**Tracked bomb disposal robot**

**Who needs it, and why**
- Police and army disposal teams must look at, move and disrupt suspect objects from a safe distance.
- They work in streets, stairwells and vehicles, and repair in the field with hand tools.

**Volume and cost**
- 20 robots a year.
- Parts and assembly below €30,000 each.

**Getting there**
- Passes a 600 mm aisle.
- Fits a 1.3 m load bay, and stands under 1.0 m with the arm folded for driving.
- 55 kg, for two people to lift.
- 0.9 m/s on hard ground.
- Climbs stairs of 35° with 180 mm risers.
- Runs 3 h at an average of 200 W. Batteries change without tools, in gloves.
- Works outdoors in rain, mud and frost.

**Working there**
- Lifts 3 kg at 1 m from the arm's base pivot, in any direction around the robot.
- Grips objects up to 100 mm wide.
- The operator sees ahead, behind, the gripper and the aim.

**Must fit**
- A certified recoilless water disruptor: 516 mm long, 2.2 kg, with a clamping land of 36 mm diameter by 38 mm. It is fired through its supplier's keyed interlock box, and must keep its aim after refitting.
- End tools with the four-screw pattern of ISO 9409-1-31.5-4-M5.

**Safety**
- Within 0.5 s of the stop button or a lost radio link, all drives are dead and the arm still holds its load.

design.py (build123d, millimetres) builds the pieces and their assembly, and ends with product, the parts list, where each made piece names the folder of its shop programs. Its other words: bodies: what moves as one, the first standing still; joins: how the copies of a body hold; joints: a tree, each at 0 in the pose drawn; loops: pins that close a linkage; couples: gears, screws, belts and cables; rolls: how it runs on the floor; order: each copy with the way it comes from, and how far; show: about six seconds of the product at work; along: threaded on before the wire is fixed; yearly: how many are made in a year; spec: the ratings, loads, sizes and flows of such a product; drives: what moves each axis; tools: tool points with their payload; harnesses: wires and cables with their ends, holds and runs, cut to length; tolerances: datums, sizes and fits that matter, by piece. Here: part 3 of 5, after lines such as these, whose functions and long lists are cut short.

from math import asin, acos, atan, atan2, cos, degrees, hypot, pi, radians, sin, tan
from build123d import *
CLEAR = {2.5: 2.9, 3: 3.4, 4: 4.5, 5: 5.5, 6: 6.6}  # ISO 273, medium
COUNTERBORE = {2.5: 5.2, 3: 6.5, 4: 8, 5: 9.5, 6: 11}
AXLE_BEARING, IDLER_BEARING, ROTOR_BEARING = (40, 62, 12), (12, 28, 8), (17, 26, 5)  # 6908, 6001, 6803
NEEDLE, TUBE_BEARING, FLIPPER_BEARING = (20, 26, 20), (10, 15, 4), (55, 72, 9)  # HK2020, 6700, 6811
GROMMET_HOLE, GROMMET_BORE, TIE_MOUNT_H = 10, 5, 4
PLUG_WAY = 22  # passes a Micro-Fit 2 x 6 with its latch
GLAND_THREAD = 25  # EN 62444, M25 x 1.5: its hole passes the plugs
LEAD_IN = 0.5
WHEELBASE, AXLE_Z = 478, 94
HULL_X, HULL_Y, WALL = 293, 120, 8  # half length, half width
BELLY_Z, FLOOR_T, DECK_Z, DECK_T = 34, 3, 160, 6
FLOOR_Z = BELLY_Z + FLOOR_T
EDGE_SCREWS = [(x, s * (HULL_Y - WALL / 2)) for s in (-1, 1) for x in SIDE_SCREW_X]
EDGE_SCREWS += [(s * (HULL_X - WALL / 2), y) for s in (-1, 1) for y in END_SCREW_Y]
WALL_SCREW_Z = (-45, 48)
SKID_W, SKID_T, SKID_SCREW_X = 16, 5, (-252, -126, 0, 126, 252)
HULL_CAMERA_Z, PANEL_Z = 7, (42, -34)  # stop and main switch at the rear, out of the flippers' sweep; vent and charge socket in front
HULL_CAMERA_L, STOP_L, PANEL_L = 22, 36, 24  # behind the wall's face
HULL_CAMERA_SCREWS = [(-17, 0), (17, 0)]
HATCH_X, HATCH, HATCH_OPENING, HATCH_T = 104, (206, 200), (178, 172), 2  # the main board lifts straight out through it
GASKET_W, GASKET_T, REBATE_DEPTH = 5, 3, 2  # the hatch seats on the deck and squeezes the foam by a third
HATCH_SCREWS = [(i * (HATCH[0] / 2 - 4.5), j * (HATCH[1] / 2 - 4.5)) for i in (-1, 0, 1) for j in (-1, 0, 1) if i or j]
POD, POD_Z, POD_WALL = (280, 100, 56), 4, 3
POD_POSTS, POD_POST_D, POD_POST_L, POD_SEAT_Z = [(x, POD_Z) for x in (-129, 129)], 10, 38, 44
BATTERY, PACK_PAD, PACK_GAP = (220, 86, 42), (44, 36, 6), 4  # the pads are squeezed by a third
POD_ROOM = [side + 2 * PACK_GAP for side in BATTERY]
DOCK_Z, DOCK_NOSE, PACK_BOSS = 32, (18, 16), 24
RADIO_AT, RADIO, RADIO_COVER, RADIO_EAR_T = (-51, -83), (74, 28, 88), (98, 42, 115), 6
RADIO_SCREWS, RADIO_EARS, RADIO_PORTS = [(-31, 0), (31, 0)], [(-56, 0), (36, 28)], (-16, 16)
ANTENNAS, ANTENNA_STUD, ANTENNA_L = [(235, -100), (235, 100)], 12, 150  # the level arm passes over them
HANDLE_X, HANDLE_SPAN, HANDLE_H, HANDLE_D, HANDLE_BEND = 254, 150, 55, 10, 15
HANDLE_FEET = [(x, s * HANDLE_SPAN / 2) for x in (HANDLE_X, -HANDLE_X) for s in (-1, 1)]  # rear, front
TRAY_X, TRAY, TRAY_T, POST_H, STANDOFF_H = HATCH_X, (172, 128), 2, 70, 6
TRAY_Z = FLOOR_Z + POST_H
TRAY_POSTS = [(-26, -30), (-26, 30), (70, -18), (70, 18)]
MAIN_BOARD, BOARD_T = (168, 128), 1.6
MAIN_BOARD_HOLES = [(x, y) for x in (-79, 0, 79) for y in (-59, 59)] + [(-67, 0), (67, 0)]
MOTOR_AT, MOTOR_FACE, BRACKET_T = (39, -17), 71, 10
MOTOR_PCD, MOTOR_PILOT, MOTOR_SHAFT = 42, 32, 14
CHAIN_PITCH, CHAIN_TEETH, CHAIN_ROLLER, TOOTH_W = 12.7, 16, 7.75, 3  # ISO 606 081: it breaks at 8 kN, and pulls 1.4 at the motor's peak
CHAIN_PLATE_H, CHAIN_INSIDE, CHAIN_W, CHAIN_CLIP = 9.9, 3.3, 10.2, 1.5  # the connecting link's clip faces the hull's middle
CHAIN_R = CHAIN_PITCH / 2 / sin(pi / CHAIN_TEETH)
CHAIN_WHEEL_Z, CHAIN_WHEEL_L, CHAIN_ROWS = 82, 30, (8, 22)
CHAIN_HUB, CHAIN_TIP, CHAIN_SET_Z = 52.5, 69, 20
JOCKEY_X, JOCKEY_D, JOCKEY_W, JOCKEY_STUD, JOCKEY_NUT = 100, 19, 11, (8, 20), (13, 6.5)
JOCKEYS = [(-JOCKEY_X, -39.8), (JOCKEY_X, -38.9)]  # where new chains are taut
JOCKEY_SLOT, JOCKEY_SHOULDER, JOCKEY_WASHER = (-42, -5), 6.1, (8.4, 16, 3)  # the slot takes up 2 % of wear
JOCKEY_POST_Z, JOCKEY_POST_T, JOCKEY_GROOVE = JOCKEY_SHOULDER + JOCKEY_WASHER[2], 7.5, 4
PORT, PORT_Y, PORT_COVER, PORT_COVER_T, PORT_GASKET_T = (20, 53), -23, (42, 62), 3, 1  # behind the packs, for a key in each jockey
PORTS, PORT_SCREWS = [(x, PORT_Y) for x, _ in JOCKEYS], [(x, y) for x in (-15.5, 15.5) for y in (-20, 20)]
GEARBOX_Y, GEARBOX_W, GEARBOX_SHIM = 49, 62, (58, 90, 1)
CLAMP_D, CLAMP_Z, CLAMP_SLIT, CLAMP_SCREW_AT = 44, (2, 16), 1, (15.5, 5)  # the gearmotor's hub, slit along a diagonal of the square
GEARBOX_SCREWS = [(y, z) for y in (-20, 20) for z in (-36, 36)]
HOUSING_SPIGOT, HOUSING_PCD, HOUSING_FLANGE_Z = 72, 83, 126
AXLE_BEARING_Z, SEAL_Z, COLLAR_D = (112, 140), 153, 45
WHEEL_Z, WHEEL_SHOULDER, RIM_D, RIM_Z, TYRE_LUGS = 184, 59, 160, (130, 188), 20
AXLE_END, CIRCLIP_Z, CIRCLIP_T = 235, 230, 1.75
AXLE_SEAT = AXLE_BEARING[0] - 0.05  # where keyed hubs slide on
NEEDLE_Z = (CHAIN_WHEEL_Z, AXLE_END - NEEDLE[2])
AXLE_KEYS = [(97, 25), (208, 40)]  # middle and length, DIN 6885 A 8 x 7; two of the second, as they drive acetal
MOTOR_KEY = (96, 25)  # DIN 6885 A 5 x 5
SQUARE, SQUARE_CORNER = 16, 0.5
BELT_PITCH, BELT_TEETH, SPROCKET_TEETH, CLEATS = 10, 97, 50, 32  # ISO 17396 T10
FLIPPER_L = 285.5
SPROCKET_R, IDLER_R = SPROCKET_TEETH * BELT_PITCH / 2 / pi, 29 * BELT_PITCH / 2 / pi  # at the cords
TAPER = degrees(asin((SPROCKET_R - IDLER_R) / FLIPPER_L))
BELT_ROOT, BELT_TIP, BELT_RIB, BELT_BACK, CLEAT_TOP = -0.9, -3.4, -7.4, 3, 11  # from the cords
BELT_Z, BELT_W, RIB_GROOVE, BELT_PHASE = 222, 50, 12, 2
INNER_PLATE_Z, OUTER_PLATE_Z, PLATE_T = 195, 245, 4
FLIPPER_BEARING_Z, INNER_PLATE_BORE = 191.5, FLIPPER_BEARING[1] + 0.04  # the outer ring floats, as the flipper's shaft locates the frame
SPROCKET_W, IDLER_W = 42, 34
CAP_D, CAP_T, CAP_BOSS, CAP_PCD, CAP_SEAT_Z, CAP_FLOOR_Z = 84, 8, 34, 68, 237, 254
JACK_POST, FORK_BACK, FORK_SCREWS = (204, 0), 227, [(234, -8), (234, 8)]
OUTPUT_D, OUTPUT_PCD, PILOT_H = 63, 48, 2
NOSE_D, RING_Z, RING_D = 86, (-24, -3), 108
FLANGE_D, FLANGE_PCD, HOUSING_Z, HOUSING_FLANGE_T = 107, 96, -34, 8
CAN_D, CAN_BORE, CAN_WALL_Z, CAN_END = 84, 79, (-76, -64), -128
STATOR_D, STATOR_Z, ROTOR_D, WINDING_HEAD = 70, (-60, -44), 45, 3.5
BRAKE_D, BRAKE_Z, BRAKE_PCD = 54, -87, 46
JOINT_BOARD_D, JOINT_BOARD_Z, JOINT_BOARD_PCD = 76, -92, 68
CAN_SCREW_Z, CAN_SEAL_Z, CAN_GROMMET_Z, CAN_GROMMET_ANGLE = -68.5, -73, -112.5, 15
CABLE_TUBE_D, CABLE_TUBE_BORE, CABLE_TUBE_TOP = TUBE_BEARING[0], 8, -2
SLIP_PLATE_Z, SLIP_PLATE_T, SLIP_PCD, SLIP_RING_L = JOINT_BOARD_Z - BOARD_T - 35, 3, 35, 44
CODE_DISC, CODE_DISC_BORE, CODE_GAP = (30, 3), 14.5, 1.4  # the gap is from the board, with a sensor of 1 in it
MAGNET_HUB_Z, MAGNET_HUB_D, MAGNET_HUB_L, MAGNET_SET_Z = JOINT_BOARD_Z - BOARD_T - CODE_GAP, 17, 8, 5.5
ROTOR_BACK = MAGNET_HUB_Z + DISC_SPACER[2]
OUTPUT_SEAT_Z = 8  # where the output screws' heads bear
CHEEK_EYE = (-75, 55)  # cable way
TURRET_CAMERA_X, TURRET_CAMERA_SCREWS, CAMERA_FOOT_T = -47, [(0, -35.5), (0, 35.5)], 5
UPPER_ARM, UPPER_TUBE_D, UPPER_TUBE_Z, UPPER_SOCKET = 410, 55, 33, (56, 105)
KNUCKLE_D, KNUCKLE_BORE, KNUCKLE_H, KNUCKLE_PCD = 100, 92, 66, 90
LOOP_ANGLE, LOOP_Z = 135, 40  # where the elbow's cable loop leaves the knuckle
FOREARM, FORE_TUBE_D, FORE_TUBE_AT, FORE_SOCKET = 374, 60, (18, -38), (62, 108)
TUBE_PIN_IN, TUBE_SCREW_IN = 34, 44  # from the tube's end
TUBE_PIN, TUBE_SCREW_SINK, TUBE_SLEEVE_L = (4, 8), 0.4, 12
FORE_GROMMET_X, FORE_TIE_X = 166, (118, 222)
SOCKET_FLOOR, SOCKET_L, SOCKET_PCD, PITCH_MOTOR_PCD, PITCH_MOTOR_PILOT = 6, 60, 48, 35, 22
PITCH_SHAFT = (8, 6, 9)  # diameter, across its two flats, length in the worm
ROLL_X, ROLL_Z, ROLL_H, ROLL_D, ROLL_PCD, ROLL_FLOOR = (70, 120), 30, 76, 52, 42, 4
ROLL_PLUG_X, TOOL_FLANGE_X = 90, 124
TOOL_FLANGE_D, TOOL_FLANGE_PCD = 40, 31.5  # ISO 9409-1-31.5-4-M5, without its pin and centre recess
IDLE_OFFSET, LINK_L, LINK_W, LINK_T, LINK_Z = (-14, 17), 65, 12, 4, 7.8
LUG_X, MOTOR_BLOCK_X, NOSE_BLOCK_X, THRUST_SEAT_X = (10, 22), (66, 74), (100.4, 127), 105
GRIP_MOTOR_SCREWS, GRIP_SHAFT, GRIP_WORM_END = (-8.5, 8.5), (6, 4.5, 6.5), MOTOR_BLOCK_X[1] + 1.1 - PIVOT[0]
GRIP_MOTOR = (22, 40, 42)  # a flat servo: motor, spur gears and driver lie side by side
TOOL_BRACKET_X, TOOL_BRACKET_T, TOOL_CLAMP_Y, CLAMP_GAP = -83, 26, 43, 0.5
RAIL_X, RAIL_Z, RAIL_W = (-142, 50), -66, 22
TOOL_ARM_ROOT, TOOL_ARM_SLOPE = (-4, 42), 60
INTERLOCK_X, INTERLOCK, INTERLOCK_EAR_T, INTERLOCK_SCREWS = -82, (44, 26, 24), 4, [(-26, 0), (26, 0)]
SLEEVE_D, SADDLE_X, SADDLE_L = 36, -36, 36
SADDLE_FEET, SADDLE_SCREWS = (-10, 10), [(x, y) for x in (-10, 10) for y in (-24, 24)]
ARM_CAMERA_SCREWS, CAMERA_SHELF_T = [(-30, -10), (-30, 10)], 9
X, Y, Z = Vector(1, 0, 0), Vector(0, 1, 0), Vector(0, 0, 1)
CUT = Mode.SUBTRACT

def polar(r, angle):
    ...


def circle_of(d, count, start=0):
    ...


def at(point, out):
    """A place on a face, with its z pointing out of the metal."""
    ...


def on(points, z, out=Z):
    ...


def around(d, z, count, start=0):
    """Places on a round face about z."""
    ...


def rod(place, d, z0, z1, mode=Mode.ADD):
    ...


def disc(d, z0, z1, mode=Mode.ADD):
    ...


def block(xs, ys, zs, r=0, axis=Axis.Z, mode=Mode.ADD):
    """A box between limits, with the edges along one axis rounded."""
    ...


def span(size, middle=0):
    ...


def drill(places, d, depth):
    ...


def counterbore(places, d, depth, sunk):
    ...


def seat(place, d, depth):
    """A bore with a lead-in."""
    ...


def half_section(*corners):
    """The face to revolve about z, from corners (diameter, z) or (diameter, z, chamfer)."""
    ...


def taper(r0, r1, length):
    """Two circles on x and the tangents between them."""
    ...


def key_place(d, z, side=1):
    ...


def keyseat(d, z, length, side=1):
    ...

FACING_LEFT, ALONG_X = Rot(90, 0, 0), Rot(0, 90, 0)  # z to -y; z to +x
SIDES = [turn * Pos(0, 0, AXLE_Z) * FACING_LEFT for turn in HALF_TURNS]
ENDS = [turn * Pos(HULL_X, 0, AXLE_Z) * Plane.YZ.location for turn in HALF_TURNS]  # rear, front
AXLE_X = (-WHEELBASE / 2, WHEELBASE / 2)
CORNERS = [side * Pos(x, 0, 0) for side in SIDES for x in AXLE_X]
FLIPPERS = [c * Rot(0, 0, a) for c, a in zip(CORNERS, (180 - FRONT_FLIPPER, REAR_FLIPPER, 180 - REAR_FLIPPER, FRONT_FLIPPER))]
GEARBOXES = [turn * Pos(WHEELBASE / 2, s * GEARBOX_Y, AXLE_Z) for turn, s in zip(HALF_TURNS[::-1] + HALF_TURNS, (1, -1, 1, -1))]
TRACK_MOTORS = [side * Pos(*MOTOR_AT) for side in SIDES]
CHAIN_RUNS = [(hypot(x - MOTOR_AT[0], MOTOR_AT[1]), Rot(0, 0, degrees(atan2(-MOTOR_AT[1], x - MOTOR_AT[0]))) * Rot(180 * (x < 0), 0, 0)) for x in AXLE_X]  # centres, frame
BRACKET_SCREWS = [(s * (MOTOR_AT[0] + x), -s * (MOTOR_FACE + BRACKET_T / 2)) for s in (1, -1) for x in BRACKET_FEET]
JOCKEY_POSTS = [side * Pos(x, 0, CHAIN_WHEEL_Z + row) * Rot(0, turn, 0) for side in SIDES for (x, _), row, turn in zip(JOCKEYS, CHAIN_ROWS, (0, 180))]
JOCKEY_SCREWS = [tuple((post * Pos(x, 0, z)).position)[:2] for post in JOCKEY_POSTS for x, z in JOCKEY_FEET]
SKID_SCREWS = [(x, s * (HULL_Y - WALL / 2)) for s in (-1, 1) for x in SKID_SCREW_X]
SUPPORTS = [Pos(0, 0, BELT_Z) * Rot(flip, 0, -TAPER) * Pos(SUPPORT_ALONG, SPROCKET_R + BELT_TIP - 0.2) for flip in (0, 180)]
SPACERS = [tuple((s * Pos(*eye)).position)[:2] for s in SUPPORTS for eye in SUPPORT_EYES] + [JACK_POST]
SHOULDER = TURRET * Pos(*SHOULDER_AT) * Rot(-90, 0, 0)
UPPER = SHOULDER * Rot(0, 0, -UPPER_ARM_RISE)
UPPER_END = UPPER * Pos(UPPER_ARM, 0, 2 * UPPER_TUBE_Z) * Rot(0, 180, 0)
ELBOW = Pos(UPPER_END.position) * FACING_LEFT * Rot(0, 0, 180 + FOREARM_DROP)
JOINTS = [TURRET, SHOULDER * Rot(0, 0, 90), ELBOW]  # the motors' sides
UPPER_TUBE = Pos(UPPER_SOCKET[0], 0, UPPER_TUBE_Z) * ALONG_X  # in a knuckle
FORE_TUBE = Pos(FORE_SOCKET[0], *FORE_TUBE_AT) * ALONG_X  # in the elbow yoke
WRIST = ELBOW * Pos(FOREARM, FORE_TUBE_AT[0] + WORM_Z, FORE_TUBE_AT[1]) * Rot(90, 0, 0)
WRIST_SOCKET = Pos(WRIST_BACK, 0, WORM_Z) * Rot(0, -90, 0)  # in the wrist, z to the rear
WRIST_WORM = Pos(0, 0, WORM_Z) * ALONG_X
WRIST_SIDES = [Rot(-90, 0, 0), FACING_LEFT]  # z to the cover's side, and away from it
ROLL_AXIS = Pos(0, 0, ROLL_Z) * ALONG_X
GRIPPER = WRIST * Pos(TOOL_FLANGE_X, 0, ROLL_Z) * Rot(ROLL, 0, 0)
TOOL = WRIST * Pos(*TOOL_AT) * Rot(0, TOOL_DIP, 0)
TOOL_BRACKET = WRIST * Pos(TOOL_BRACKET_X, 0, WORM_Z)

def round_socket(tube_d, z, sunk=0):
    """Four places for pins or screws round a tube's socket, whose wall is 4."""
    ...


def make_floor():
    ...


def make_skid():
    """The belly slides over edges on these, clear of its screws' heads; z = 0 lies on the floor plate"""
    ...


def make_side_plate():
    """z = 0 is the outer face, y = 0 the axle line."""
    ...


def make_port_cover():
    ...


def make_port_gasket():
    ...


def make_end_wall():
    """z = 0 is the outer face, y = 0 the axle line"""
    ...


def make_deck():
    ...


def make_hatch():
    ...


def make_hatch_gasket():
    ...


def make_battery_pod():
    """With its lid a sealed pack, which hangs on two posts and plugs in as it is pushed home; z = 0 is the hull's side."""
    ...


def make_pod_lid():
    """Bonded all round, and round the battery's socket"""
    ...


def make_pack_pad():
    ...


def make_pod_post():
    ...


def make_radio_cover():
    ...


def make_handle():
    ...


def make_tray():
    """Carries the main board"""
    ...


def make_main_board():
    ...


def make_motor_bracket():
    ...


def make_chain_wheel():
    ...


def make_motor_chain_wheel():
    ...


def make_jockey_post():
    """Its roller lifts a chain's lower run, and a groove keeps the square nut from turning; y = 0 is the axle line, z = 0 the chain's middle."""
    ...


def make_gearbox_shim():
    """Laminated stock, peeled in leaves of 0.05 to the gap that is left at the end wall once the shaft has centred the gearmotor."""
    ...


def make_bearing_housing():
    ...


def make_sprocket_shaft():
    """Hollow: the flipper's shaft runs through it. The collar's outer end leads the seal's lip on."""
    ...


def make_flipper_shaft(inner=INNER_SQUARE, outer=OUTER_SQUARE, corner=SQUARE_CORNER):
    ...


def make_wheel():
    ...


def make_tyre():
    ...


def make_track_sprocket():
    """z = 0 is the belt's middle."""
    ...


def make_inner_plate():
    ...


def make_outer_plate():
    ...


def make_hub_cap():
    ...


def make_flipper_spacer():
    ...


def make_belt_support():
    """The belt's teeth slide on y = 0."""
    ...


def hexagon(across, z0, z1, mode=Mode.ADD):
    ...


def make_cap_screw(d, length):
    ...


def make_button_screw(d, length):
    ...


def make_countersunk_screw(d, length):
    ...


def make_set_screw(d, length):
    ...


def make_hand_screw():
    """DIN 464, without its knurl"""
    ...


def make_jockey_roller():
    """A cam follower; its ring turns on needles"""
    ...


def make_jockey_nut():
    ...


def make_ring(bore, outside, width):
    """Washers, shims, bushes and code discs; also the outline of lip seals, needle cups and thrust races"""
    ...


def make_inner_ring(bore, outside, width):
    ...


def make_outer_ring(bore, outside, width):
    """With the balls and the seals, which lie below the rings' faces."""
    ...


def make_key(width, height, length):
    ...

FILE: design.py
def make_circlip():
    with BuildPart() as part:
        disc(46, 0, CIRCLIP_T)
        block((-25, -18), span(16), (0, CIRCLIP_T), 2)
        disc(37.5, 0, CIRCLIP_T, CUT)
        block((-26, 0), span(3), (0, CIRCLIP_T), mode=CUT)
        drill(on([(-21.5, -4.5), (-21.5, 4.5)], CIRCLIP_T), 2.5, CIRCLIP_T)
    return part.part


def make_o_ring():
    with BuildPart() as part:
        Torus((76 + 1.5) / 2, 0.75)
    return part.part


def make_grommet(wall):
    """z = 0 is the wall's outer face."""
    with BuildPart() as part:
        revolve(half_section((GROMMET_BORE, -wall - 2), (12, -wall - 2, 1), (12, -wall - 0.6), (GROMMET_HOLE, -wall - 0.6), (GROMMET_HOLE, 0), (13, 0), (13, 1.5, 1), (GROMMET_BORE, 1.5)))
    return part.part


def make_split_grommet(wall, d=0):
    """Slit, so that it goes round the harness after the plugs have passed. It lies on a round wall of diameter d, or on a flat one; z = 0 is the outer face."""
    with BuildPart() as part:
        for size, top, bottom in ((PLUG_WAY + 5, 1.5, 0), (PLUG_WAY, 0, -wall), (PLUG_WAY + 4, -wall, -wall - 1.2)):
            with BuildPart():
                if d:
                    add(Pos(0, 0, -d / 2) * ALONG_X * Pos(0, 0, -size) * make_ring(d + 2 * bottom, d + 2 * top, 2 * size))
                else:
                    disc(2 * size, bottom, top)
                disc(size, -PLUG_WAY, 2, Mode.INTERSECT)
        disc(GROMMET_BORE, -PLUG_WAY, 2, CUT)
    return part.part


def make_cable_bush(bore, hole, length):
    """Slit and oversize, so that it closes round the wires as it is pressed in; z = 0 is the wall's face."""
    free = hole + 0.08 * (hole - bore)
    with BuildPart() as part:
        revolve(half_section((bore, -length, 1), (free, -length, 1.5), (free, 0), (hole + 4, 0), (hole + 4, 2, 1), (bore, 2, 1)))
    return part.part


def make_tie_mount():
    """The wires lie on its bridge, along x."""
    with BuildPart() as part:
        block(span(13), span(13), (0, 1.2), 1.5)
        block(span(7), span(4), (1.2, TIE_MOUNT_H))
        block(span(4), span(4), (1.2, TIE_MOUNT_H - 1.2), mode=CUT)
    return part.part


def make_tube_tie_mount():
    with BuildPart() as part:
        add(make_tie_mount())
        block(span(13), span(13), (-1, 0), 1.5)
        rod(Pos(0, 0, -FORE_TUBE_D / 2) * ALONG_X, FORE_TUBE_D, -7, 7, CUT)
    return part.part


def make_gland():
    """In two halves, with a slit insert: it closes round a harness that has its plugs."""
    with BuildPart() as part:
        revolve(half_section((0, -10), (GLAND_THREAD, -10), (GLAND_THREAD, 0), (28, 0), (28, 16), (22, 22), (0, 22)))
        hexagon(30, 0, 6)
        disc(18, -10, 14, CUT)
        disc(6, 14, 22, CUT)
    return part.part


def make_board_spacer(length):
    """M3, a stud below and a tapped hole above."""
    with BuildPart() as part:
        hexagon(5.5, 0, length)
        disc(3, -6, 0)
        disc(3, length - 7, length, CUT)
    return part.part


def make_tray_post():
    with BuildPart() as part:
        hexagon(8, 0, POST_H)
        drill([at((0, 0, 0), -Z), at((0, 0, POST_H), Z)], 4, 12)
    return part.part


def make_chain(centres, frame, jockey):
    """Side plates as two bands, the rollers and the connecting link's clip; the motor's wheel is at the origin, the axle's on +x, the jockey below."""
    over = (frame.inverse() * Pos(jockey[0] - MOTOR_AT[0], jockey[1] - MOTOR_AT[1])).position
    tooth = (frame.inverse() * Pos(1, 0)).position
    axle, bend, step = Vector(centres, 0), (JOCKEY_D + CHAIN_PLATE_H) / 2, 360 / CHAIN_TEETH
    bearing = lambda v, side: degrees(atan2(v.Y, v.X) + side * acos((CHAIN_R + bend) / v.length))
    leaves, meets = bearing(over, -1) % 360, bearing(over - axle, 1) % 360 - 360
    ray = lambda centre, r, a: centre + Vector(polar(r, a))

    def loop(out):
        r, lift = CHAIN_R + out, bend - out
        arcs = [[ray(Vector(), r, a) for a in (90, 180, leaves)], [ray(over, lift, a) for a in (leaves - 180, (leaves + meets) / 2, meets + 180)], [ray(axle, r, a) for a in (meets, 0, 90)]]
        return Wire([edge for arc, following in zip(arcs, arcs[1:] + arcs[:1]) for edge in (Edge.make_three_point_arc(*arc), Edge.make_line(arc[2], following[0]))])

    path, link = loop(0), radians(step) * CHAIN_R
    first = (degrees(atan2(tooth.Y, tooth.X)) - 90) % step / step * link  # from the top of a wheel to its next seat
    seats = [first + k * link for k in range(CHAIN_TEETH // 2 + 1)]
    seats += [path.length - centres + s - len(seats) * link for s in seats] + [path.length + first]
    rollers = [a + (b - a) * k / round((b - a) / link) for a, b in zip(seats, seats[1:]) for k in range(round((b - a) / link))]
    with BuildPart() as part:
        with BuildSketch(Plane.XY.offset(CHAIN_INSIDE / 2), Plane.XY.offset(-CHAIN_W / 2)):
            add(Face(loop(CHAIN_PLATE_H / 2)))
            add(Face(loop(-CHAIN_PLATE_H / 2)), mode=CUT)
        extrude(amount=(CHAIN_W - CHAIN_INSIDE) / 2, dir=Z)
        with Locations(*[path @ (s / path.length % 1) for s in rollers]):
            Cylinder(CHAIN_ROLLER / 2, CHAIN_INSIDE)
        inward = -(frame * Pos(0, 0, 1)).position.Z
        block(span(CHAIN_PITCH + 7, centres / 2), span(7, CHAIN_R), (inward * CHAIN_W / 2, inward * (CHAIN_W / 2 + CHAIN_CLIP)), 3)
    return part.part


def along_belt(s):
    """The place s along the cords from the sprocket's far end, with x pointing outward."""
    s = (s + BELT_TEETH * BELT_PITCH / 2) % (BELT_TEETH * BELT_PITCH) - BELT_TEETH * BELT_PITCH / 2
    side, wrap, straight = (1 if s >= 0 else -1), radians(90 + TAPER) * SPROCKET_R, FLIPPER_L * cos(radians(TAPER))
    if abs(s) < wrap:
        return Rot(0, 0, 180 - degrees(s / SPROCKET_R)) * Pos(SPROCKET_R, 0)
    if abs(s) < wrap + straight:
        return Rot(0, 0, side * (90 - TAPER)) * Pos(SPROCKET_R, side * (wrap - abs(s)))
    return Pos(FLIPPER_L, 0) * Rot(0, 0, side * (90 - TAPER - degrees((abs(s) - wrap - straight) / IDLER_R))) * Pos(IDLER_R, 0)


def make_track_belt():
    loop = lambda offset: taper(SPROCKET_R + offset, IDLER_R + offset, FLIPPER_L)
    with BuildPart() as part:
        with BuildSketch():
            add(loop(BELT_BACK))
            add(loop(BELT_ROOT), mode=CUT)
            with Locations(*[along_belt(k * BELT_PITCH + radians(BELT_PHASE) * SPROCKET_R) for k in range(BELT_TEETH)]):
                Polygon((BELT_TIP, -1.75), (0, -3), (0, 3), (BELT_TIP, 1.75), align=None)
            with Locations(*[along_belt(k * BELT_PITCH * BELT_TEETH / CLEATS) for k in range(CLEATS)]):
                Polygon((BELT_BACK - 1, -6.5), (CLEAT_TOP, -4), (CLEAT_TOP, 4), (BELT_BACK - 1, 6.5), align=None)
        extrude(amount=BELT_W / 2, both=True)
        with BuildSketch():
            add(loop(0))
            add(loop(BELT_RIB), mode=CUT)
        extrude(amount=RIB_GROOVE / 2 - 1, both=True)
    return part.part


# ================================================================ bought units
GEARBOX_FACE, FLIPPER_MOTOR_Z, FLIPPER_MOTOR_D = HULL_X - WALL - WHEELBASE / 2 - GEARBOX_SHIM[2], -26, 44
TRACK_LEAD, FLIPPER_LEAD = at((0, 28, -145), Y), Pos(-133, 0, FLIPPER_MOTOR_Z + FLIPPER_MOTOR_D / 2)
CLAMP = Rot(0, 0, 45)  # x along the slit
CLAMP_SCREW = CLAMP * at((*CLAMP_SCREW_AT, sum(CLAMP_Z) / 2), Y)
PITCH_MOTOR_L, TURRET_CAMERA_SOCKET, ARM_CAMERA_SOCKET = 130, at((19, 14, 42), X), at((-44, 0, 30), -X)
GRIP_SOCKET = Plane(origin=(0, 11, 52), x_dir=X, z_dir=Y).location
INTERLOCK_SOCKET, INTERLOCK_LEAD = (at((x, s * INTERLOCK[1] / 2, INTERLOCK[2] / 2), Y * s) for x, s in ((14, 1), (-12, -1)))
DISRUPTOR_SOCKET = at((-130, *polar(39, -30)), (0, *polar(1, -30)))


def make_track_motor():
    """z = 0 is the gearhead's face."""
    with BuildPart() as part:
        revolve(half_section((0, -152), (56, -152, 2), (56, -60), (52, -60), (52, 0), (MOTOR_PILOT - 0.04, 0), (MOTOR_PILOT - 0.04, 3), (MOTOR_SHAFT + 0.1, 3), (MOTOR_SHAFT + 0.1, -25), (0, -25)))
        drill(on(circle_of(MOTOR_PCD, 4, 45), 0), 5, 10)
    return part.part


def make_track_motor_shaft():
    with BuildPart() as part:
        disc(MOTOR_SHAFT, -24, 39.5)
        keyseat(MOTOR_SHAFT, MOTOR_KEY[0] - MOTOR_FACE, MOTOR_KEY[1])
    return part.part


def make_flipper_motor():
    """The output runs along y, through a strain wave set of size 25, 85 across; +x is the face on the end wall."""
    with BuildPart() as part:
        block(span(2 * GEARBOX_FACE), span(GEARBOX_W), (-48, GEARBOX_FACE), 5, Axis.Y)
        rod(Pos(0, 0, FLIPPER_MOTOR_Z) * ALONG_X, FLIPPER_MOTOR_D - 4, -54, -45)
        rod(Pos(0, 0, FLIPPER_MOTOR_Z) * ALONG_X, FLIPPER_MOTOR_D, -152, -54)
        rod(FACING_LEFT, 32.1, *span(GEARBOX_W), CUT)
        drill([at((GEARBOX_FACE, y, z), X) for y, z in GEARBOX_SCREWS], 5, 10)
    return part.part


def make_flipper_motor_output():
    """Its round bore centres the gearmotor on the shaft. One screw closes its slit hub on all four flats of the square."""
    mouth, (near, far), head = GEARBOX_Y + GEARBOX_W / 2 + 0.5, CLAMP_Z, CLAMP_SCREW_AT[1]
    with BuildPart() as part:
        disc(32, far, mouth)
        disc(CLAMP_D, near, far)
        seat(Pos(0, 0, mouth), NEEDLE[0] + 0.03, mouth - GEARBOX_Y)
        block(span(SQUARE), span(SQUARE), (0, GEARBOX_Y), mode=CUT)
        with Locations(CLAMP):
            block((0, CLAMP_D), span(CLAMP_SLIT), (near, far + CLAMP_SLIT), mode=CUT)
            block(span(CLAMP_D), (0, CLAMP_D), (far, far + CLAMP_SLIT), mode=CUT)
            block((-17, 0), span(CLAMP_SLIT), (near, far + CLAMP_SLIT), mode=CUT)  # leaves a hinge
        drill([CLAMP_SCREW * Pos(0, 0, 20)], COUNTERBORE[6], 20)
        drill([CLAMP_SCREW], CLEAR[6], head)
        drill([CLAMP_SCREW], 6, CLAMP_D)
    return part.part


def make_battery():
    back = POD_WALL + PACK_GAP
    with BuildPart() as part:
        block(span(BATTERY[0]), span(BATTERY[1], POD_Z), (back, back + BATTERY[2]), 4)
        rod(Pos(0, DOCK_Z), PACK_BOSS, POD_WALL, back)
        seat(at((0, DOCK_Z, POD_WALL), -Z), DOCK_NOSE[0] + 0.1, DOCK_NOSE[1] - 2)
    return part.part


def make_battery_dock():
    """Its nose floats by 1, and seals in the pack's socket."""
    with BuildPart() as part:
        revolve(half_section((0, -PANEL_L), (19, -PANEL_L), (19, -18), (22, -18), (22, 0), (29, 0), (29, 2.5), (DOCK_NOSE[0], 2.5), (*DOCK_NOSE, 2), (0, DOCK_NOSE[1])))
    return part.part


def make_vent():
    """Lets the sealed hull breathe, so that it draws no water in as it cools"""
    with BuildPart() as part:
        revolve(half_section((0, -18), (22, -18), (22, 0), (29, 0), (29, 5, 2), (0, 5)))
    return part.part


def make_radio():
    with BuildPart() as part:
        block(span(RADIO[0]), span(RADIO[1]), (0, RADIO[2]), 3)
        drill(on(RADIO_SCREWS, 0, -Z), 4, 10)
        drill(on([(x, 0) for x in RADIO_PORTS], 0, -Z), 8.4, 4)  # SMA
        block(span(22.3), span(7.3), (0, 6), mode=CUT)  # Micro-Fit 2 x 7
    return part.part


def make_antenna():
    coils = [corner for z in range(24, 60, 6) for corner in ((11, z), (15, z + 3))]
    with BuildPart() as part:
        revolve(half_section((0, -ANTENNA_STUD - 6), (7, -ANTENNA_STUD - 6, 1), (7, -ANTENNA_STUD), (12, -ANTENNA_STUD), (12, 0), (26, 0), (26, 20, 4), (11, 20), *coils, (8, 62), (8, ANTENNA_L, 2), (0, ANTENNA_L)))
    return part.part


def make_hull_camera():
    with BuildPart() as part:
        disc(22, -HULL_CAMERA_L, 0)
        block(span(44), span(32), (0, 4), 8)
        revolve(half_section((0, 4), (24, 4), (24, 9, 1), (16, 9), (14, 7), (0, 7)))
        drill(on(HULL_CAMERA_SCREWS, 4), CLEAR[3], 4)
    return part.part


def make_turret_camera():
    with BuildPart() as part:
        block(span(38), span(62), (0, 66), 8, Axis.X)
        rod(Pos(0, 0, 42) * ALONG_X, 30, -25, 0)
        drill([at((-25, 0, 42), -X)], 22, 2)
        drill([TURRET_CAMERA_SOCKET], 7.2, 1)  # M5 socket
        drill([at((-19, y, 14), -X) for y in (-16, 16)], 14, 1)
        block(span(12), span(80), (0, CAMERA_FOOT_T), 4)
        drill(on(TURRET_CAMERA_SCREWS, CAMERA_FOOT_T), CLEAR[4], CAMERA_FOOT_T)
    return part.part


def make_arm_camera():
    with BuildPart() as part:
        block((-44, 28), span(48), (0, 50), 6, Axis.X)
        block((-44, 38), span(50), (42, 53), 4, Axis.X)  # sun shade
        rod(Pos(0, 0, 22) * ALONG_X, 34, 0, 33)
        drill([at((33, 0, 22), X)], 27, 2)
        drill([ARM_CAMERA_SOCKET], 7.2, 1)  # M5 socket
        drill(on(ARM_CAMERA_SCREWS, 0, -Z), 4, 9)
    return part.part


def make_stop_button():
    with BuildPart() as part:
        revolve(half_section((0, -STOP_L), (19, -STOP_L), (19, -18), (22, -18), (22, 0), (29, 0), (29, 4), (18, 4), (18, 11), (32, 11), (32, 20, 3), (0, 20)))
    return part.part


def make_charge_socket():
    with BuildPart() as part:
        revolve(half_section((0, -PANEL_L), (19, -PANEL_L), (19, -18), (22, -18), (22, 0), (29, 0), (29, 3), (25, 3), (25, 12, 1), (0, 12)))
    return part.part


def make_main_switch():
    with BuildPart() as part:
        revolve(half_section((0, -PANEL_L), (19, -PANEL_L), (19, -18), (22, -18), (22, 0), (29, 0), (29, 5, 1), (0, 5)))
        block(span(6), span(22), (5, 13), 2)
    return part.part

def make_nut(d, across, height):
    with BuildPart() as part:
        hexagon(across, 0, height)
        disc(d, 0, height, CUT)
    return part.part


def make_reducer_case():
    with BuildPart() as part:
        revolve(half_section(
            (OUTPUT_D + 0.06, HOUSING_Z - 4), (75.96, HOUSING_Z - 4, LEAD_IN), (75.96, HOUSING_Z), (FLANGE_D, HOUSING_Z, LEAD_IN), (FLANGE_D, RING_Z[0], LEAD_IN),
            (NOSE_D - 0.04, RING_Z[0]), (NOSE_D - 0.04, RING_Z[1], LEAD_IN), (OUTPUT_D + 0.06, RING_Z[1])))
        drill(on(circle_of(FLANGE_PCD, 8, 22.5), RING_Z[0]), CLEAR[5], RING_Z[0] - HOUSING_Z)
    return part.part


def make_reducer_output():
    """The output flange with the flexspline's cup."""
    with BuildPart() as part:
        revolve(half_section(
            (CABLE_TUBE_D + 0.04, -20, LEAD_IN), (61.06, -20), (61.06, RING_Z[0] - 13), (OUTPUT_D - 0.04, RING_Z[0] - 13), (OUTPUT_D - 0.04, 0, 0.3),
            (CABLE_TUBE_BORE, 0, 1), (CABLE_TUBE_BORE, CABLE_TUBE_TOP), (CABLE_TUBE_D + 0.04, CABLE_TUBE_TOP)))
        drill(on(circle_of(OUTPUT_PCD, 6, 30), 0), 6, 14)
    return part.part


def make_wave_generator():
    return make_ring(ROTOR_BEARING[0], 61, 13)


def make_stator():
    """Laminations between two winding heads."""
    (back, front), bore, outside = STATOR_Z, ROTOR_D + 1, STATOR_D - 0.05
    with BuildPart() as part:
        revolve(half_section((48, back - WINDING_HEAD, 1), (67, back - WINDING_HEAD, 1), (67, front + WINDING_HEAD, 1), (48, front + WINDING_HEAD, 1)))
        revolve(half_section((bore, back), (outside, back), (outside, front), (bore, front)))
    return part.part


def make_rotor():
    return make_ring(ROTOR_BEARING[0], ROTOR_D, STATOR_Z[1] - STATOR_Z[0])


def make_brake():
    with BuildPart() as part:
        disc(BRAKE_D, BRAKE_Z, CAN_WALL_Z[0])
        disc(28.5, BRAKE_Z, CAN_WALL_Z[0], CUT)
        counterbore(on(circle_of(BRAKE_PCD, 3, 60), BRAKE_Z, -Z), 3, 11, 4)
    return part.part


def make_brake_hub():
    bore, face = ROTOR_BEARING[0], CAN_WALL_Z[0]
    with BuildPart() as part:
        revolve(half_section((bore, BRAKE_Z), (28, BRAKE_Z), (28, face - 1), (19.5, face - 1), (19.5, face), (bore, face)))
    return part.part


def make_rotor_encoder_ring():
    """Its steel back is a cap on the rotor shaft's end."""
    face, bore = JOINT_BOARD_Z + CODE_GAP, ROTOR_BEARING[0] + 0.05
    back = face + CODE_DISC[1]
    with BuildPart() as part:
        revolve(half_section((CODE_DISC_BORE, face), (CODE_DISC[0], face), (CODE_DISC[0], back), (bore, back), (bore, ROTOR_BACK), (CODE_DISC_BORE, ROTOR_BACK)))
    return part.part


def make_output_encoder_ring():
    """On a hub with a set screw, so that the board behind it comes off."""
    bore = CABLE_TUBE_D + 0.01
    with BuildPart() as part:
        revolve(half_section((bore, 0), (CODE_DISC[0], 0), CODE_DISC, (MAGNET_HUB_D, CODE_DISC[1]), (MAGNET_HUB_D, MAGNET_HUB_L), (bore, MAGNET_HUB_L)))
        drill(around(MAGNET_HUB_D, MAGNET_SET_Z, 1), 3, 4)
    return part.part


def make_slip_ring():
    with BuildPart() as part:
        revolve(half_section((0, -SLIP_RING_L), (25, -SLIP_RING_L, 1), (25, -3), (44, -3), (44, 0), (14.1, 0), (14.1, -20), (0, -20)))
        drill(on(circle_of(SLIP_PCD, 3), 0), CLEAR[3], 3)
    return part.part


def make_slip_ring_rotor():
    with BuildPart() as part:
        disc(14, -19, 10)
        disc(CABLE_TUBE_D + 0.1, 3, 10, CUT)
    return part.part


def make_pitch_motor():
    """z = 0 is the gearhead's face; the body lies above."""
    pilot, bore = PITCH_MOTOR_PILOT - 0.04, PITCH_SHAFT[0] + 0.06
    with BuildPart() as part:
        revolve(half_section((bore, -2), (pilot, -2), (pilot, 0), (40, 0), (40, 45), (36, 45), (36, PITCH_MOTOR_L, 1), (0, PITCH_MOTOR_L), (0, 12), (bore, 12)))
        drill(on(circle_of(PITCH_MOTOR_PCD, 4), 0, -Z), 3, 7)
        block(span(13.3), span(7.3), (PITCH_MOTOR_L - 6, PITCH_MOTOR_L), mode=CUT)  # Micro-Fit 2 x 4
    return part.part


def make_flat_shaft(d, flats, length, behind):
    """A gearhead's shaft with two flats; z = 0 is the worm's end."""
    with BuildPart() as part:
        revolve(half_section((0, -behind), (d - 0.04, -behind), (d - 0.04, length - 0.3, 0.3), (0, length - 0.3)))
        for s in (-1, 1):
            block((s * (flats / 2 - 0.08), s * d), span(d), (-0.5, length), mode=CUT)
    return part.part


def make_roll_actuator():
    back = ROLL_X[0] + ROLL_FLOOR
    with BuildPart() as part:
        revolve(half_section((0, back), (ROLL_D, back, LEAD_IN), (ROLL_D, ROLL_X[1] + 1, LEAD_IN), (TOOL_FLANGE_D + 0.06, ROLL_X[1] + 1), (TOOL_FLANGE_D + 0.06, 105), (0, 105)))
        drill(on(circle_of(ROLL_PCD, 4, 45), back, -Z), 4, 8)
        drill(around(ROLL_D, ROLL_PLUG_X, 1, -90), 11.2, 1)  # M8 socket
    return part.part


def make_roll_flange():
    with BuildPart() as part:
        disc(TOOL_FLANGE_D - 0.04, 106, TOOL_FLANGE_X)
        drill(on(circle_of(TOOL_FLANGE_PCD, 4, 45), TOOL_FLANGE_X), 5, 10)
    return part.part


def make_grip_motor():
    face, (thickness, width, length) = MOTOR_BLOCK_X[0], GRIP_MOTOR
    with BuildPart() as part:
        block(span(thickness), (thickness / 2 - width, thickness / 2), (face - length, face), 4)
        disc(9.96, face, face + 2)
        disc(GRIP_SHAFT[0] + 0.06, face - 9, face + 2, CUT)
        drill(on([(0, y) for y in GRIP_MOTOR_SCREWS], face), 2.5, 5.5)
        drill([GRIP_SOCKET], 11.2, 2)  # M8 socket
    return part.part


def make_disruptor_body():
    """The disruptor is a certified unit: only its outline is drawn"""
    with BuildPart() as part:
        revolve(half_section((0, -248), (92, -248, 8), (92, -212), (78, -204), (78, -68, 4), (0, -68)))
        drill([ALONG_X.inverse() * DISRUPTOR_SOCKET], 11.2, 1)  # M8 socket
    return part.part


def make_disruptor_sleeve():
    with BuildPart() as part:
        revolve(half_section((0, -68), (50, -68), (50, -55, 2), (SLEEVE_D, -55), (SLEEVE_D, -17), (46, -17), (46, 0), (29, 12), (29, 95), (0, 95)))
    return part.part


def make_disruptor_barrel():
    rings = [corner for z in range(100, 190, 16) for corner in ((27, z), (34, z + 2), (34, z + 5), (27, z + 7))]
    with BuildPart() as part:
        revolve(half_section((0, 95), (27, 95), *rings, (27, 268, 1), (20, 268), (20, 262), (0, 262)))
    return part.part


def make_interlock_box():
    """The supplier's keyed box, through which the robot's tool output reaches the disruptor; its outline only"""
    with BuildPart() as part:
        block(span(INTERLOCK[0]), span(INTERLOCK[1]), (0, INTERLOCK[2]), 3)
        block(span(2 * INTERLOCK_SCREWS[1][0] + 9), span(14), (0, INTERLOCK_EAR_T), 4)
        rod(at((8, -INTERLOCK[1] / 2, INTERLOCK[2] / 2), -Y), 15, 0, 3)  # key switch
        drill(on(INTERLOCK_SCREWS, INTERLOCK_EAR_T), CLEAR[4], INTERLOCK_EAR_T)
        drill([INTERLOCK_SOCKET], 7.2, 1)  # M5 socket
    return part.part


# ================================================================ assembly
def placed(piece, frames, places=(Pos(),)):
    return [frame * place * piece for frame in frames for place in places]


def up(*heights):
    return [Pos(0, 0, z) for z in heights]


def down(*heights):
    return [Pos(0, 0, z) * Rot(180, 0, 0) for z in heights]


def on_round_wall(d, z, angle):
    """x lies along the wall's axis."""
    return Rot(0, 0, angle) * Plane(origin=(d / 2, 0, z), x_dir=Z, z_dir=X).location


HULL, ON_HATCH, ON_TRAY, ON_RADIO = [Pos()], [Pos(HATCH_X, 0)], [Pos(TRAY_X, 0)], [Pos(*RADIO_AT)]
PODS = [side * Pos(0, 0, HULL_Y) for side in SIDES]
PACK_PADS = [Pos(0, POD_Z, POD[2] / 2) * Plane(origin=X * x - face * size / 2, x_dir=along, z_dir=face).location for face, along, size, xs in (
    (X, Y, POD_ROOM[0], [0]), (-X, Y, POD_ROOM[0], [0]), (Y, X, POD_ROOM[1], (-85, 85)), (-Y, X, POD_ROOM[1], (-85, 85)), (-Z, Y, POD_ROOM[2], (-85, 85)), (Z, Y, POD_ROOM[2], (-85, 85))) for x in xs]
PANELS = [e * Pos(0, y) for e in ENDS for y in PANEL_Z]  # stop, main switch, vent, charge socket
PANEL_NUTS = [f * Pos(0, 0, -WALL) for f in PANELS + [pod * Pos(0, DOCK_Z) for pod in PODS]]
PORT_FACES = [pod * Pos(*port) for pod in PODS for port in PORTS]
JOCKEY_AXES = [post * Pos(0, y) for post, (_, y) in zip(JOCKEY_POSTS, 2 * JOCKEYS)]
TIPS = [f * Pos(FLIPPER_L, 0, BELT_Z) for f in FLIPPERS]
IDLER_SEATS = up(-IDLER_W / 2, IDLER_W / 2 - IDLER_BEARING[2])
CHAIN_WHEELS = [c * p for c, p in zip(CORNERS, 2 * (up(CHAIN_WHEEL_Z) + down(CHAIN_WHEEL_Z + CHAIN_WHEEL_L)))]
CLAMP_HUBS = [f * Rot(0, 0, turn) for f, turn in zip(FLIPPERS, 2 * (-180, -90))]  # each screw's head lies uppermost
ROTOR_SEATS = up(CAN_WALL_Z[1] - ROTOR_BEARING[2], CAN_WALL_Z[0])
MAGNET_HUBS = [j * down(MAGNET_HUB_Z)[0] * Rot(0, 0, -150) for j in JOINTS]
MAGNET_SCREWS = [hub * around(CABLE_TUBE_D + 6, MAGNET_SET_Z, 1)[0] for hub in MAGNET_HUBS]
WRIST_FACES = [WRIST * side for side in WRIST_SIDES]
WRIST_SHAFT = WRIST_FACES[0] * Rot(0, 0, -90)
SOCKET, WORM, ROLLER = WRIST * WRIST_SOCKET, WRIST * WRIST_WORM, WRIST * ROLL_AXIS
PALM_AXIS = GRIPPER * ALONG_X
NOSE = PALM_AXIS * Pos(0, 0, THRUST_SEAT_X)
LINK_LEVELS = up(LINK_Z, -LINK_Z - LINK_T)
SADDLE, RAIL = TOOL * Pos(SADDLE_X, 0), TOOL * Pos(0, 0, RAIL_Z)
UNDER_RAIL = RAIL * Pos(INTERLOCK_X, 0) * down(-RAIL_W / 2)[0]
TUBE_PINS = [f * UPPER_TUBE * p for f in (UPPER, UPPER_END) for p in round_socket(UPPER_TUBE_D, TUBE_PIN_IN)]
TUBE_PINS += [ELBOW * FORE_TUBE * p for p in round_socket(FORE_TUBE_D, TUBE_PIN_IN)]
TUBE_SCREWS = [SOCKET * p for p in round_socket(FORE_TUBE_D, SOCKET_FLOOR + TUBE_SCREW_IN, TUBE_SCREW_SINK)]
CAN_SCREWS = [j * p for j in JOINTS[1:] for p in around(CAN_D, CAN_SCREW_Z, 3, 90)]
CAP_GROMMETS = [j * on_round_wall(CAN_D, CAN_GROMMET_Z, CAN_GROMMET_ANGLE) for j in JOINTS[1:]]
FORE_GROMMET = ELBOW * FORE_TUBE * around(FORE_TUBE_D, FORE_GROMMET_X - FORE_SOCKET[0], 1)[0]
LOOP_GROMMET, COVER_GROMMET = UPPER_END * on_round_wall(KNUCKLE_D, LOOP_Z, LOOP_ANGLE), UPPER_END * Pos(0, 0, KNUCKLE_H + 8)
CABLE_BUSH = SHOULDER * Pos(*CHEEK_EYE, RING_Z[1])
GUIDES = [j * down(JOINT_BOARD_Z - BOARD_T)[0] * Rot(0, 0, turn) for j, turn in zip(JOINTS[1:], (0, 120))]
UNDER_DECK = down(DECK_Z - DECK_T)[0]
TIE_MOUNTS = {  # what each is stuck to, and where
    **{f"{side} coax {n}": ("Deck-1", Pos(x, y) * UNDER_DECK) for side, (_, y) in zip(("left", "right"), ANTENNAS) for n, x in enumerate((170, 40))},
    "right coax 2": ("Deck-1", Pos(-22, 14) * Rot(0, 0, 75) * UNDER_DECK),
    **{name: ("Deck-1", Pos(x, y) * UNDER_DECK) for name, x, y in (("turret feed", -70, -8), ("radio", -10, -35))},
    **{f"{name} low": ("Floor-1", Pos(x, 0, FLOOR_Z)) for name, x in zip(("front", "rear"), AXLE_X)},  # these four keep the end walls' leads off the flippers' hubs
    **{f"{name} high": (f"Flipper motor-{n}", Pos(x, GEARBOX_Y - GEARBOX_W / 2, AXLE_Z + 37) * FACING_LEFT) for name, n, x in zip(("front", "rear"), (4, 3), AXLE_X)},
    "rear riser": ("Flipper motor-3", Pos(AXLE_X[1] - 37, GEARBOX_Y - GEARBOX_W / 2, AXLE_Z) * FACING_LEFT * Rot(0, 0, 90)),
    "bracket": ("Tool bracket-1", TOOL_BRACKET * Pos(0, -TOOL_CLAMP_Y - 6, 7) * FACING_LEFT),
    "crown": ("Tool bracket-1", TOOL_BRACKET * Pos(0, *TOOL_ARM_ROOT) * Rot(TOOL_ARM_SLOPE, 0, 0) * Pos(0, 60) * Rot(0, 0, 80)),
    "rail": ("Tool rail-1", RAIL * Pos(-64, -RAIL_W / 2, -2) * FACING_LEFT * Rot(0, 0, 20)),
    "saddle": ("Saddle cap-1", SADDLE * Pos(0, -SADDLE_SCREWS[-1][1] - 5.5, 8) * FACING_LEFT * Rot(0, 0, 90)),
    **{name: (f"{name.capitalize()} knuckle-1", f * Rot(0, 0, angle) * Pos(33, 0, OUTPUT_SEAT_Z) * Rot(0, 0, 90))
       for name, f, angle in (("shoulder", UPPER, 60), ("elbow", UPPER_END, -60))}}
TUBE_MOUNTS = [ELBOW * Pos(x, *FORE_TUBE_AT) * down(-FORE_TUBE_D / 2)[0] for x in FORE_TIE_X]
MOTOR_MOUNTS = [TRACK_MOTORS[1] * Plane(origin=(0, d / 2, z), x_dir=Z, z_dir=Y).location for d, z in ((56, -48), (52, 48))]

if __name__ == "__main__":
    chains = [make_chain(*run, jockey) for run, jockey in zip(CHAIN_RUNS, JOCKEYS)]
    assembly = Compound(children=[
        Pos(0, 0, BELLY_Z) * make_floor(),  # Floor-1
        *placed(make_side_plate(), SIDES, up(HULL_Y)),  # Side plate
        *placed(make_end_wall(), ENDS),  # End wall
        *placed(make_port_gasket(), PORT_FACES, up(-PORT_COVER_T - PORT_GASKET_T)),  # Port gasket
        *placed(make_port_cover(), PORT_FACES),  # Port cover
        *placed(make_countersunk_screw(3, 8), PORT_FACES, on(PORT_SCREWS, 0)),  # Port screw
        Pos(0, 0, DECK_Z - DECK_T) * make_deck(),  # Deck-1
        Pos(HATCH_X, 0, DECK_Z - REBATE_DEPTH) * make_hatch_gasket(),  # Hatch gasket-1
        Pos(HATCH_X, 0, DECK_Z) * make_hatch(),  # Hatch-1
        *placed(make_button_screw(4, 12), HULL, on(EDGE_SCREWS, BELLY_Z, -Z)),  # Floor screw
        *placed(make_skid(), [Pos(0, s * (HULL_Y - WALL / 2)) for s in (-1, 1)], down(BELLY_Z)),  # Skid
        *placed(make_countersunk_screw(4, 16), HULL, on(SKID_SCREWS, BELLY_Z - SKID_T + 1, -Z)),  # Skid screw
        *placed(make_button_screw(4, 16), SIDES, on([(s * (HULL_X - WALL / 2), y) for s in (-1, 1) for y in WALL_SCREW_Z], HULL_Y)),  # Wall screw
        *placed(make_button_screw(4, 16), HULL, on(EDGE_SCREWS, DECK_Z)),  # Deck screw
        *placed(make_button_screw(4, 8), ON_HATCH, on(HATCH_SCREWS, DECK_Z + HATCH_T)),  # Hatch screw
        *placed(make_battery_pod(), PODS),  # Battery pod
        *placed(make_pod_lid(), PODS),  # Pod lid
        *placed(make_pack_pad(), PODS, PACK_PADS),  # Pack pad
        *placed(make_battery(), PODS),  # Battery
        *placed(make_battery_dock(), PODS, [Pos(0, DOCK_Z)]),  # Battery dock
        *placed(make_pod_post(), PODS, on(POD_POSTS, 0)),  # Pod post
        *placed(make_countersunk_screw(5, 16), PODS, on(POD_POSTS, -WALL, -Z)),  # Pod post screw
        *placed(make_hand_screw(), PODS, on(POD_POSTS, POD_SEAT_Z)),  # Pod screw
        *placed(make_hull_camera(), ENDS, [Pos(0, HULL_CAMERA_Z)]),  # Drive camera
        *placed(make_cap_screw(3, 10), ENDS, on([(x, HULL_CAMERA_Z) for x, _ in HULL_CAMERA_SCREWS], 4)),  # Drive camera screw
        PANELS[0] * make_stop_button(),  # Emergency stop button-1
        PANELS[2] * make_vent(),  # Vent-1
        PANELS[3] * make_charge_socket(),  # Charge socket-1
        PANELS[1] * make_main_switch(),  # Main switch-1
        *placed(make_nut(22, 27, 4), PANEL_NUTS, down(0)),  # Panel nut
        Pos(*RADIO_AT, DECK_Z) * make_radio(),  # Radio-1
        Pos(*RADIO_AT, DECK_Z) * make_radio_cover(),  # Radio cover-1
        *placed(make_button_screw(4, 12), ON_RADIO, on(RADIO_SCREWS, DECK_Z - DECK_T, -Z)),  # Radio screw
        *placed(make_button_screw(4, 12), ON_RADIO, on(RADIO_EARS, DECK_Z + RADIO_EAR_T)),  # Radio cover screw
        *placed(make_antenna(), HULL, on(ANTENNAS, DECK_Z)),  # Antenna
        *placed(make_nut(12, 18, 6), HULL, on(ANTENNAS, DECK_Z - DECK_T, -Z)),  # Antenna nut
        *placed(make_handle(), HULL, [Pos(x, 0, DECK_Z) for x in (HANDLE_X, -HANDLE_X)]),  # Handle
        *placed(make_button_screw(5, 12), HULL, on(HANDLE_FEET, DECK_Z - DECK_T, -Z)),  # Handle screw
        *placed(make_tray_post(), ON_TRAY, on(TRAY_POSTS, FLOOR_Z)),  # Tray post
        *placed(make_button_screw(4, 12), ON_TRAY, on(TRAY_POSTS, BELLY_Z, -Z)),  # Post screw
        Pos(TRAY_X, 0, TRAY_Z) * make_tray(),  # Tray-1
        *placed(make_button_screw(4, 8), ON_TRAY, on(TRAY_POSTS, TRAY_Z + TRAY_T)),  # Tray screw
        *placed(make_ring(3, 4.2, STANDOFF_H), ON_TRAY, on(MAIN_BOARD_HOLES, TRAY_Z)),  # Standoff
        Pos(TRAY_X, 0, TRAY_Z + STANDOFF_H) * make_main_board(),  # Main board-1
        *placed(make_cap_screw(3, 6), ON_TRAY, on(MAIN_BOARD_HOLES, TRAY_Z + STANDOFF_H + BOARD_T)),  # Main board screw

        *placed(make_motor_bracket(), TRACK_MOTORS, up(MOTOR_FACE)),  # Motor bracket
        *placed(make_button_screw(5, 12), HULL, on(BRACKET_SCREWS, BELLY_Z, -Z)),  # Bracket screw
        *placed(make_track_motor(), TRACK_MOTORS, up(MOTOR_FACE)),  # Track motor
        *placed(make_track_motor_shaft(), TRACK_MOTORS, up(MOTOR_FACE)),  # Track motor shaft
        *placed(make_countersunk_screw(5, 16), TRACK_MOTORS, on(circle_of(MOTOR_PCD, 4, 45), MOTOR_FACE + BRACKET_T)),  # Track motor screw
        *placed(make_key(5, 5, MOTOR_KEY[1]), TRACK_MOTORS, [key_place(MOTOR_SHAFT, MOTOR_KEY[0])]),  # Motor key
        *placed(make_motor_chain_wheel(), TRACK_MOTORS, up(CHAIN_WHEEL_Z)),  # Motor chain wheel
        *placed(make_set_screw(5, 16), TRACK_MOTORS, around(MOTOR_SHAFT + 32, CHAIN_WHEEL_Z + CHAIN_WHEEL_L / 2, 1, 90)),  # Motor set screw
        *placed(chains[0], TRACK_MOTORS, [Pos(0, 0, CHAIN_WHEEL_Z + CHAIN_ROWS[0]) * CHAIN_RUNS[0][1]]),  # Long chain
        *placed(chains[1], TRACK_MOTORS, [Pos(0, 0, CHAIN_WHEEL_Z + CHAIN_ROWS[1]) * CHAIN_RUNS[1][1]]),  # Short chain
        *placed(make_jockey_post(), JOCKEY_POSTS),  # Jockey post
        *placed(make_button_screw(5, 10), HULL, on(JOCKEY_SCREWS, BELLY_Z, -Z)),  # Jockey post screw
        *placed(make_jockey_roller(), JOCKEY_AXES),  # Jockey roller
        *placed(make_ring(*JOCKEY_WASHER), JOCKEY_AXES, up(JOCKEY_SHOULDER)),  # Jockey washer
        *placed(make_jockey_nut(), JOCKEY_AXES, up(JOCKEY_POST_Z + JOCKEY_POST_T)),  # Jockey nut
        *placed(make_flipper_motor(), GEARBOXES),  # Flipper motor
        *placed(make_flipper_motor_output(), CLAMP_HUBS),  # Flipper motor output
        *placed(make_gearbox_shim(), GEARBOXES, [Plane.YZ.offset(GEARBOX_FACE).location]),  # Gearbox shim
        *placed(make_button_screw(5, 16), GEARBOXES, [at((GEARBOX_FACE + GEARBOX_SHIM[2] + WALL, y, z), X) for y, z in GEARBOX_SCREWS]),  # Flipper motor screw
        *placed(make_cap_screw(6, 16), CLAMP_HUBS, [CLAMP_SCREW]),  # Clamp screw

        *placed(make_bearing_housing(), CORNERS),  # Bearing housing
        *placed(make_cap_screw(4, 12), CORNERS, on(circle_of(HOUSING_PCD, 6), HOUSING_FLANGE_Z)),  # Housing screw
        *placed(make_outer_ring(*AXLE_BEARING), CORNERS, up(*AXLE_BEARING_Z)),  # Axle bearing outer
        *placed(make_inner_ring(*AXLE_BEARING), CORNERS, up(*AXLE_BEARING_Z)),  # Axle bearing inner
        *placed(make_ring(COLLAR_D, AXLE_BEARING[1], 7), CORNERS, up(SEAL_Z)),  # Axle seal
        *placed(make_sprocket_shaft(), CORNERS),  # Sprocket shaft
        *placed(make_ring(NEEDLE[0] + 0.03, *NEEDLE[1:]), CORNERS, up(*NEEDLE_Z)),  # Needle bearing
        *placed(make_key(8, 7, AXLE_KEYS[0][1]), CORNERS, [key_place(AXLE_BEARING[0], AXLE_KEYS[0][0])]),  # Chain wheel key
        *placed(make_key(8, 7, AXLE_KEYS[1][1]), CORNERS, [key_place(AXLE_BEARING[0], AXLE_KEYS[1][0], s) for s in (1, -1)]),  # Wheel key
        *placed(make_chain_wheel(), CHAIN_WHEELS),  # Chain wheel
        *placed(make_set_screw(5, 6), CHAIN_WHEELS, around(AXLE_SEAT + 12, CHAIN_SET_Z, 1, 90)),  # Chain wheel set screw
        *placed(make_wheel(), CORNERS),  # Wheel
        *placed(make_tyre(), CORNERS, up(RIM_Z[0])),  # Tyre
        *placed(make_track_sprocket(), CORNERS, up(BELT_Z)),  # Track sprocket
        *placed(make_circlip(), CORNERS, up(CIRCLIP_Z)),  # Circlip

        *placed(make_flipper_shaft(), FLIPPERS),  # Flipper shaft
        *placed(make_inner_plate(), FLIPPERS, up(INNER_PLATE_Z)),  # Inner plate
        *placed(make_outer_ring(*FLIPPER_BEARING), CORNERS, up(FLIPPER_BEARING_Z)),  # Flipper bearing outer
        *placed(make_inner_ring(*FLIPPER_BEARING), CORNERS, up(FLIPPER_BEARING_Z)),  # Flipper bearing inner
        *placed(make_outer_plate(), FLIPPERS, up(OUTER_PLATE_Z)),  # Outer plate
        *placed(make_flipper_spacer(), FLIPPERS, on(SPACERS, INNER_PLATE_Z + PLATE_T)),  # Flipper spacer
        *placed(make_belt_support(), FLIPPERS, SUPPORTS),  # Belt support
        *placed(make_button_screw(5, 12), FLIPPERS, on(SPACERS + FORK_SCREWS, INNER_PLATE_Z, -Z)),  # Inner plate screw
        *placed(make_button_screw(5, 12), FLIPPERS, on(SPACERS + FORK_SCREWS, OUTER_PLATE_Z + PLATE_T)),  # Outer plate screw
        *placed(make_hub_cap(), FLIPPERS),  # Hub cap
        *placed(make_button_screw(5, 12), FLIPPERS, on(circle_of(CAP_PCD, 6), OUTER_PLATE_Z, -Z)),  # Hub cap screw
        *placed(make_ring(6.6, 22, 2), FLIPPERS, up(CAP_FLOOR_Z)),  # Hub washer
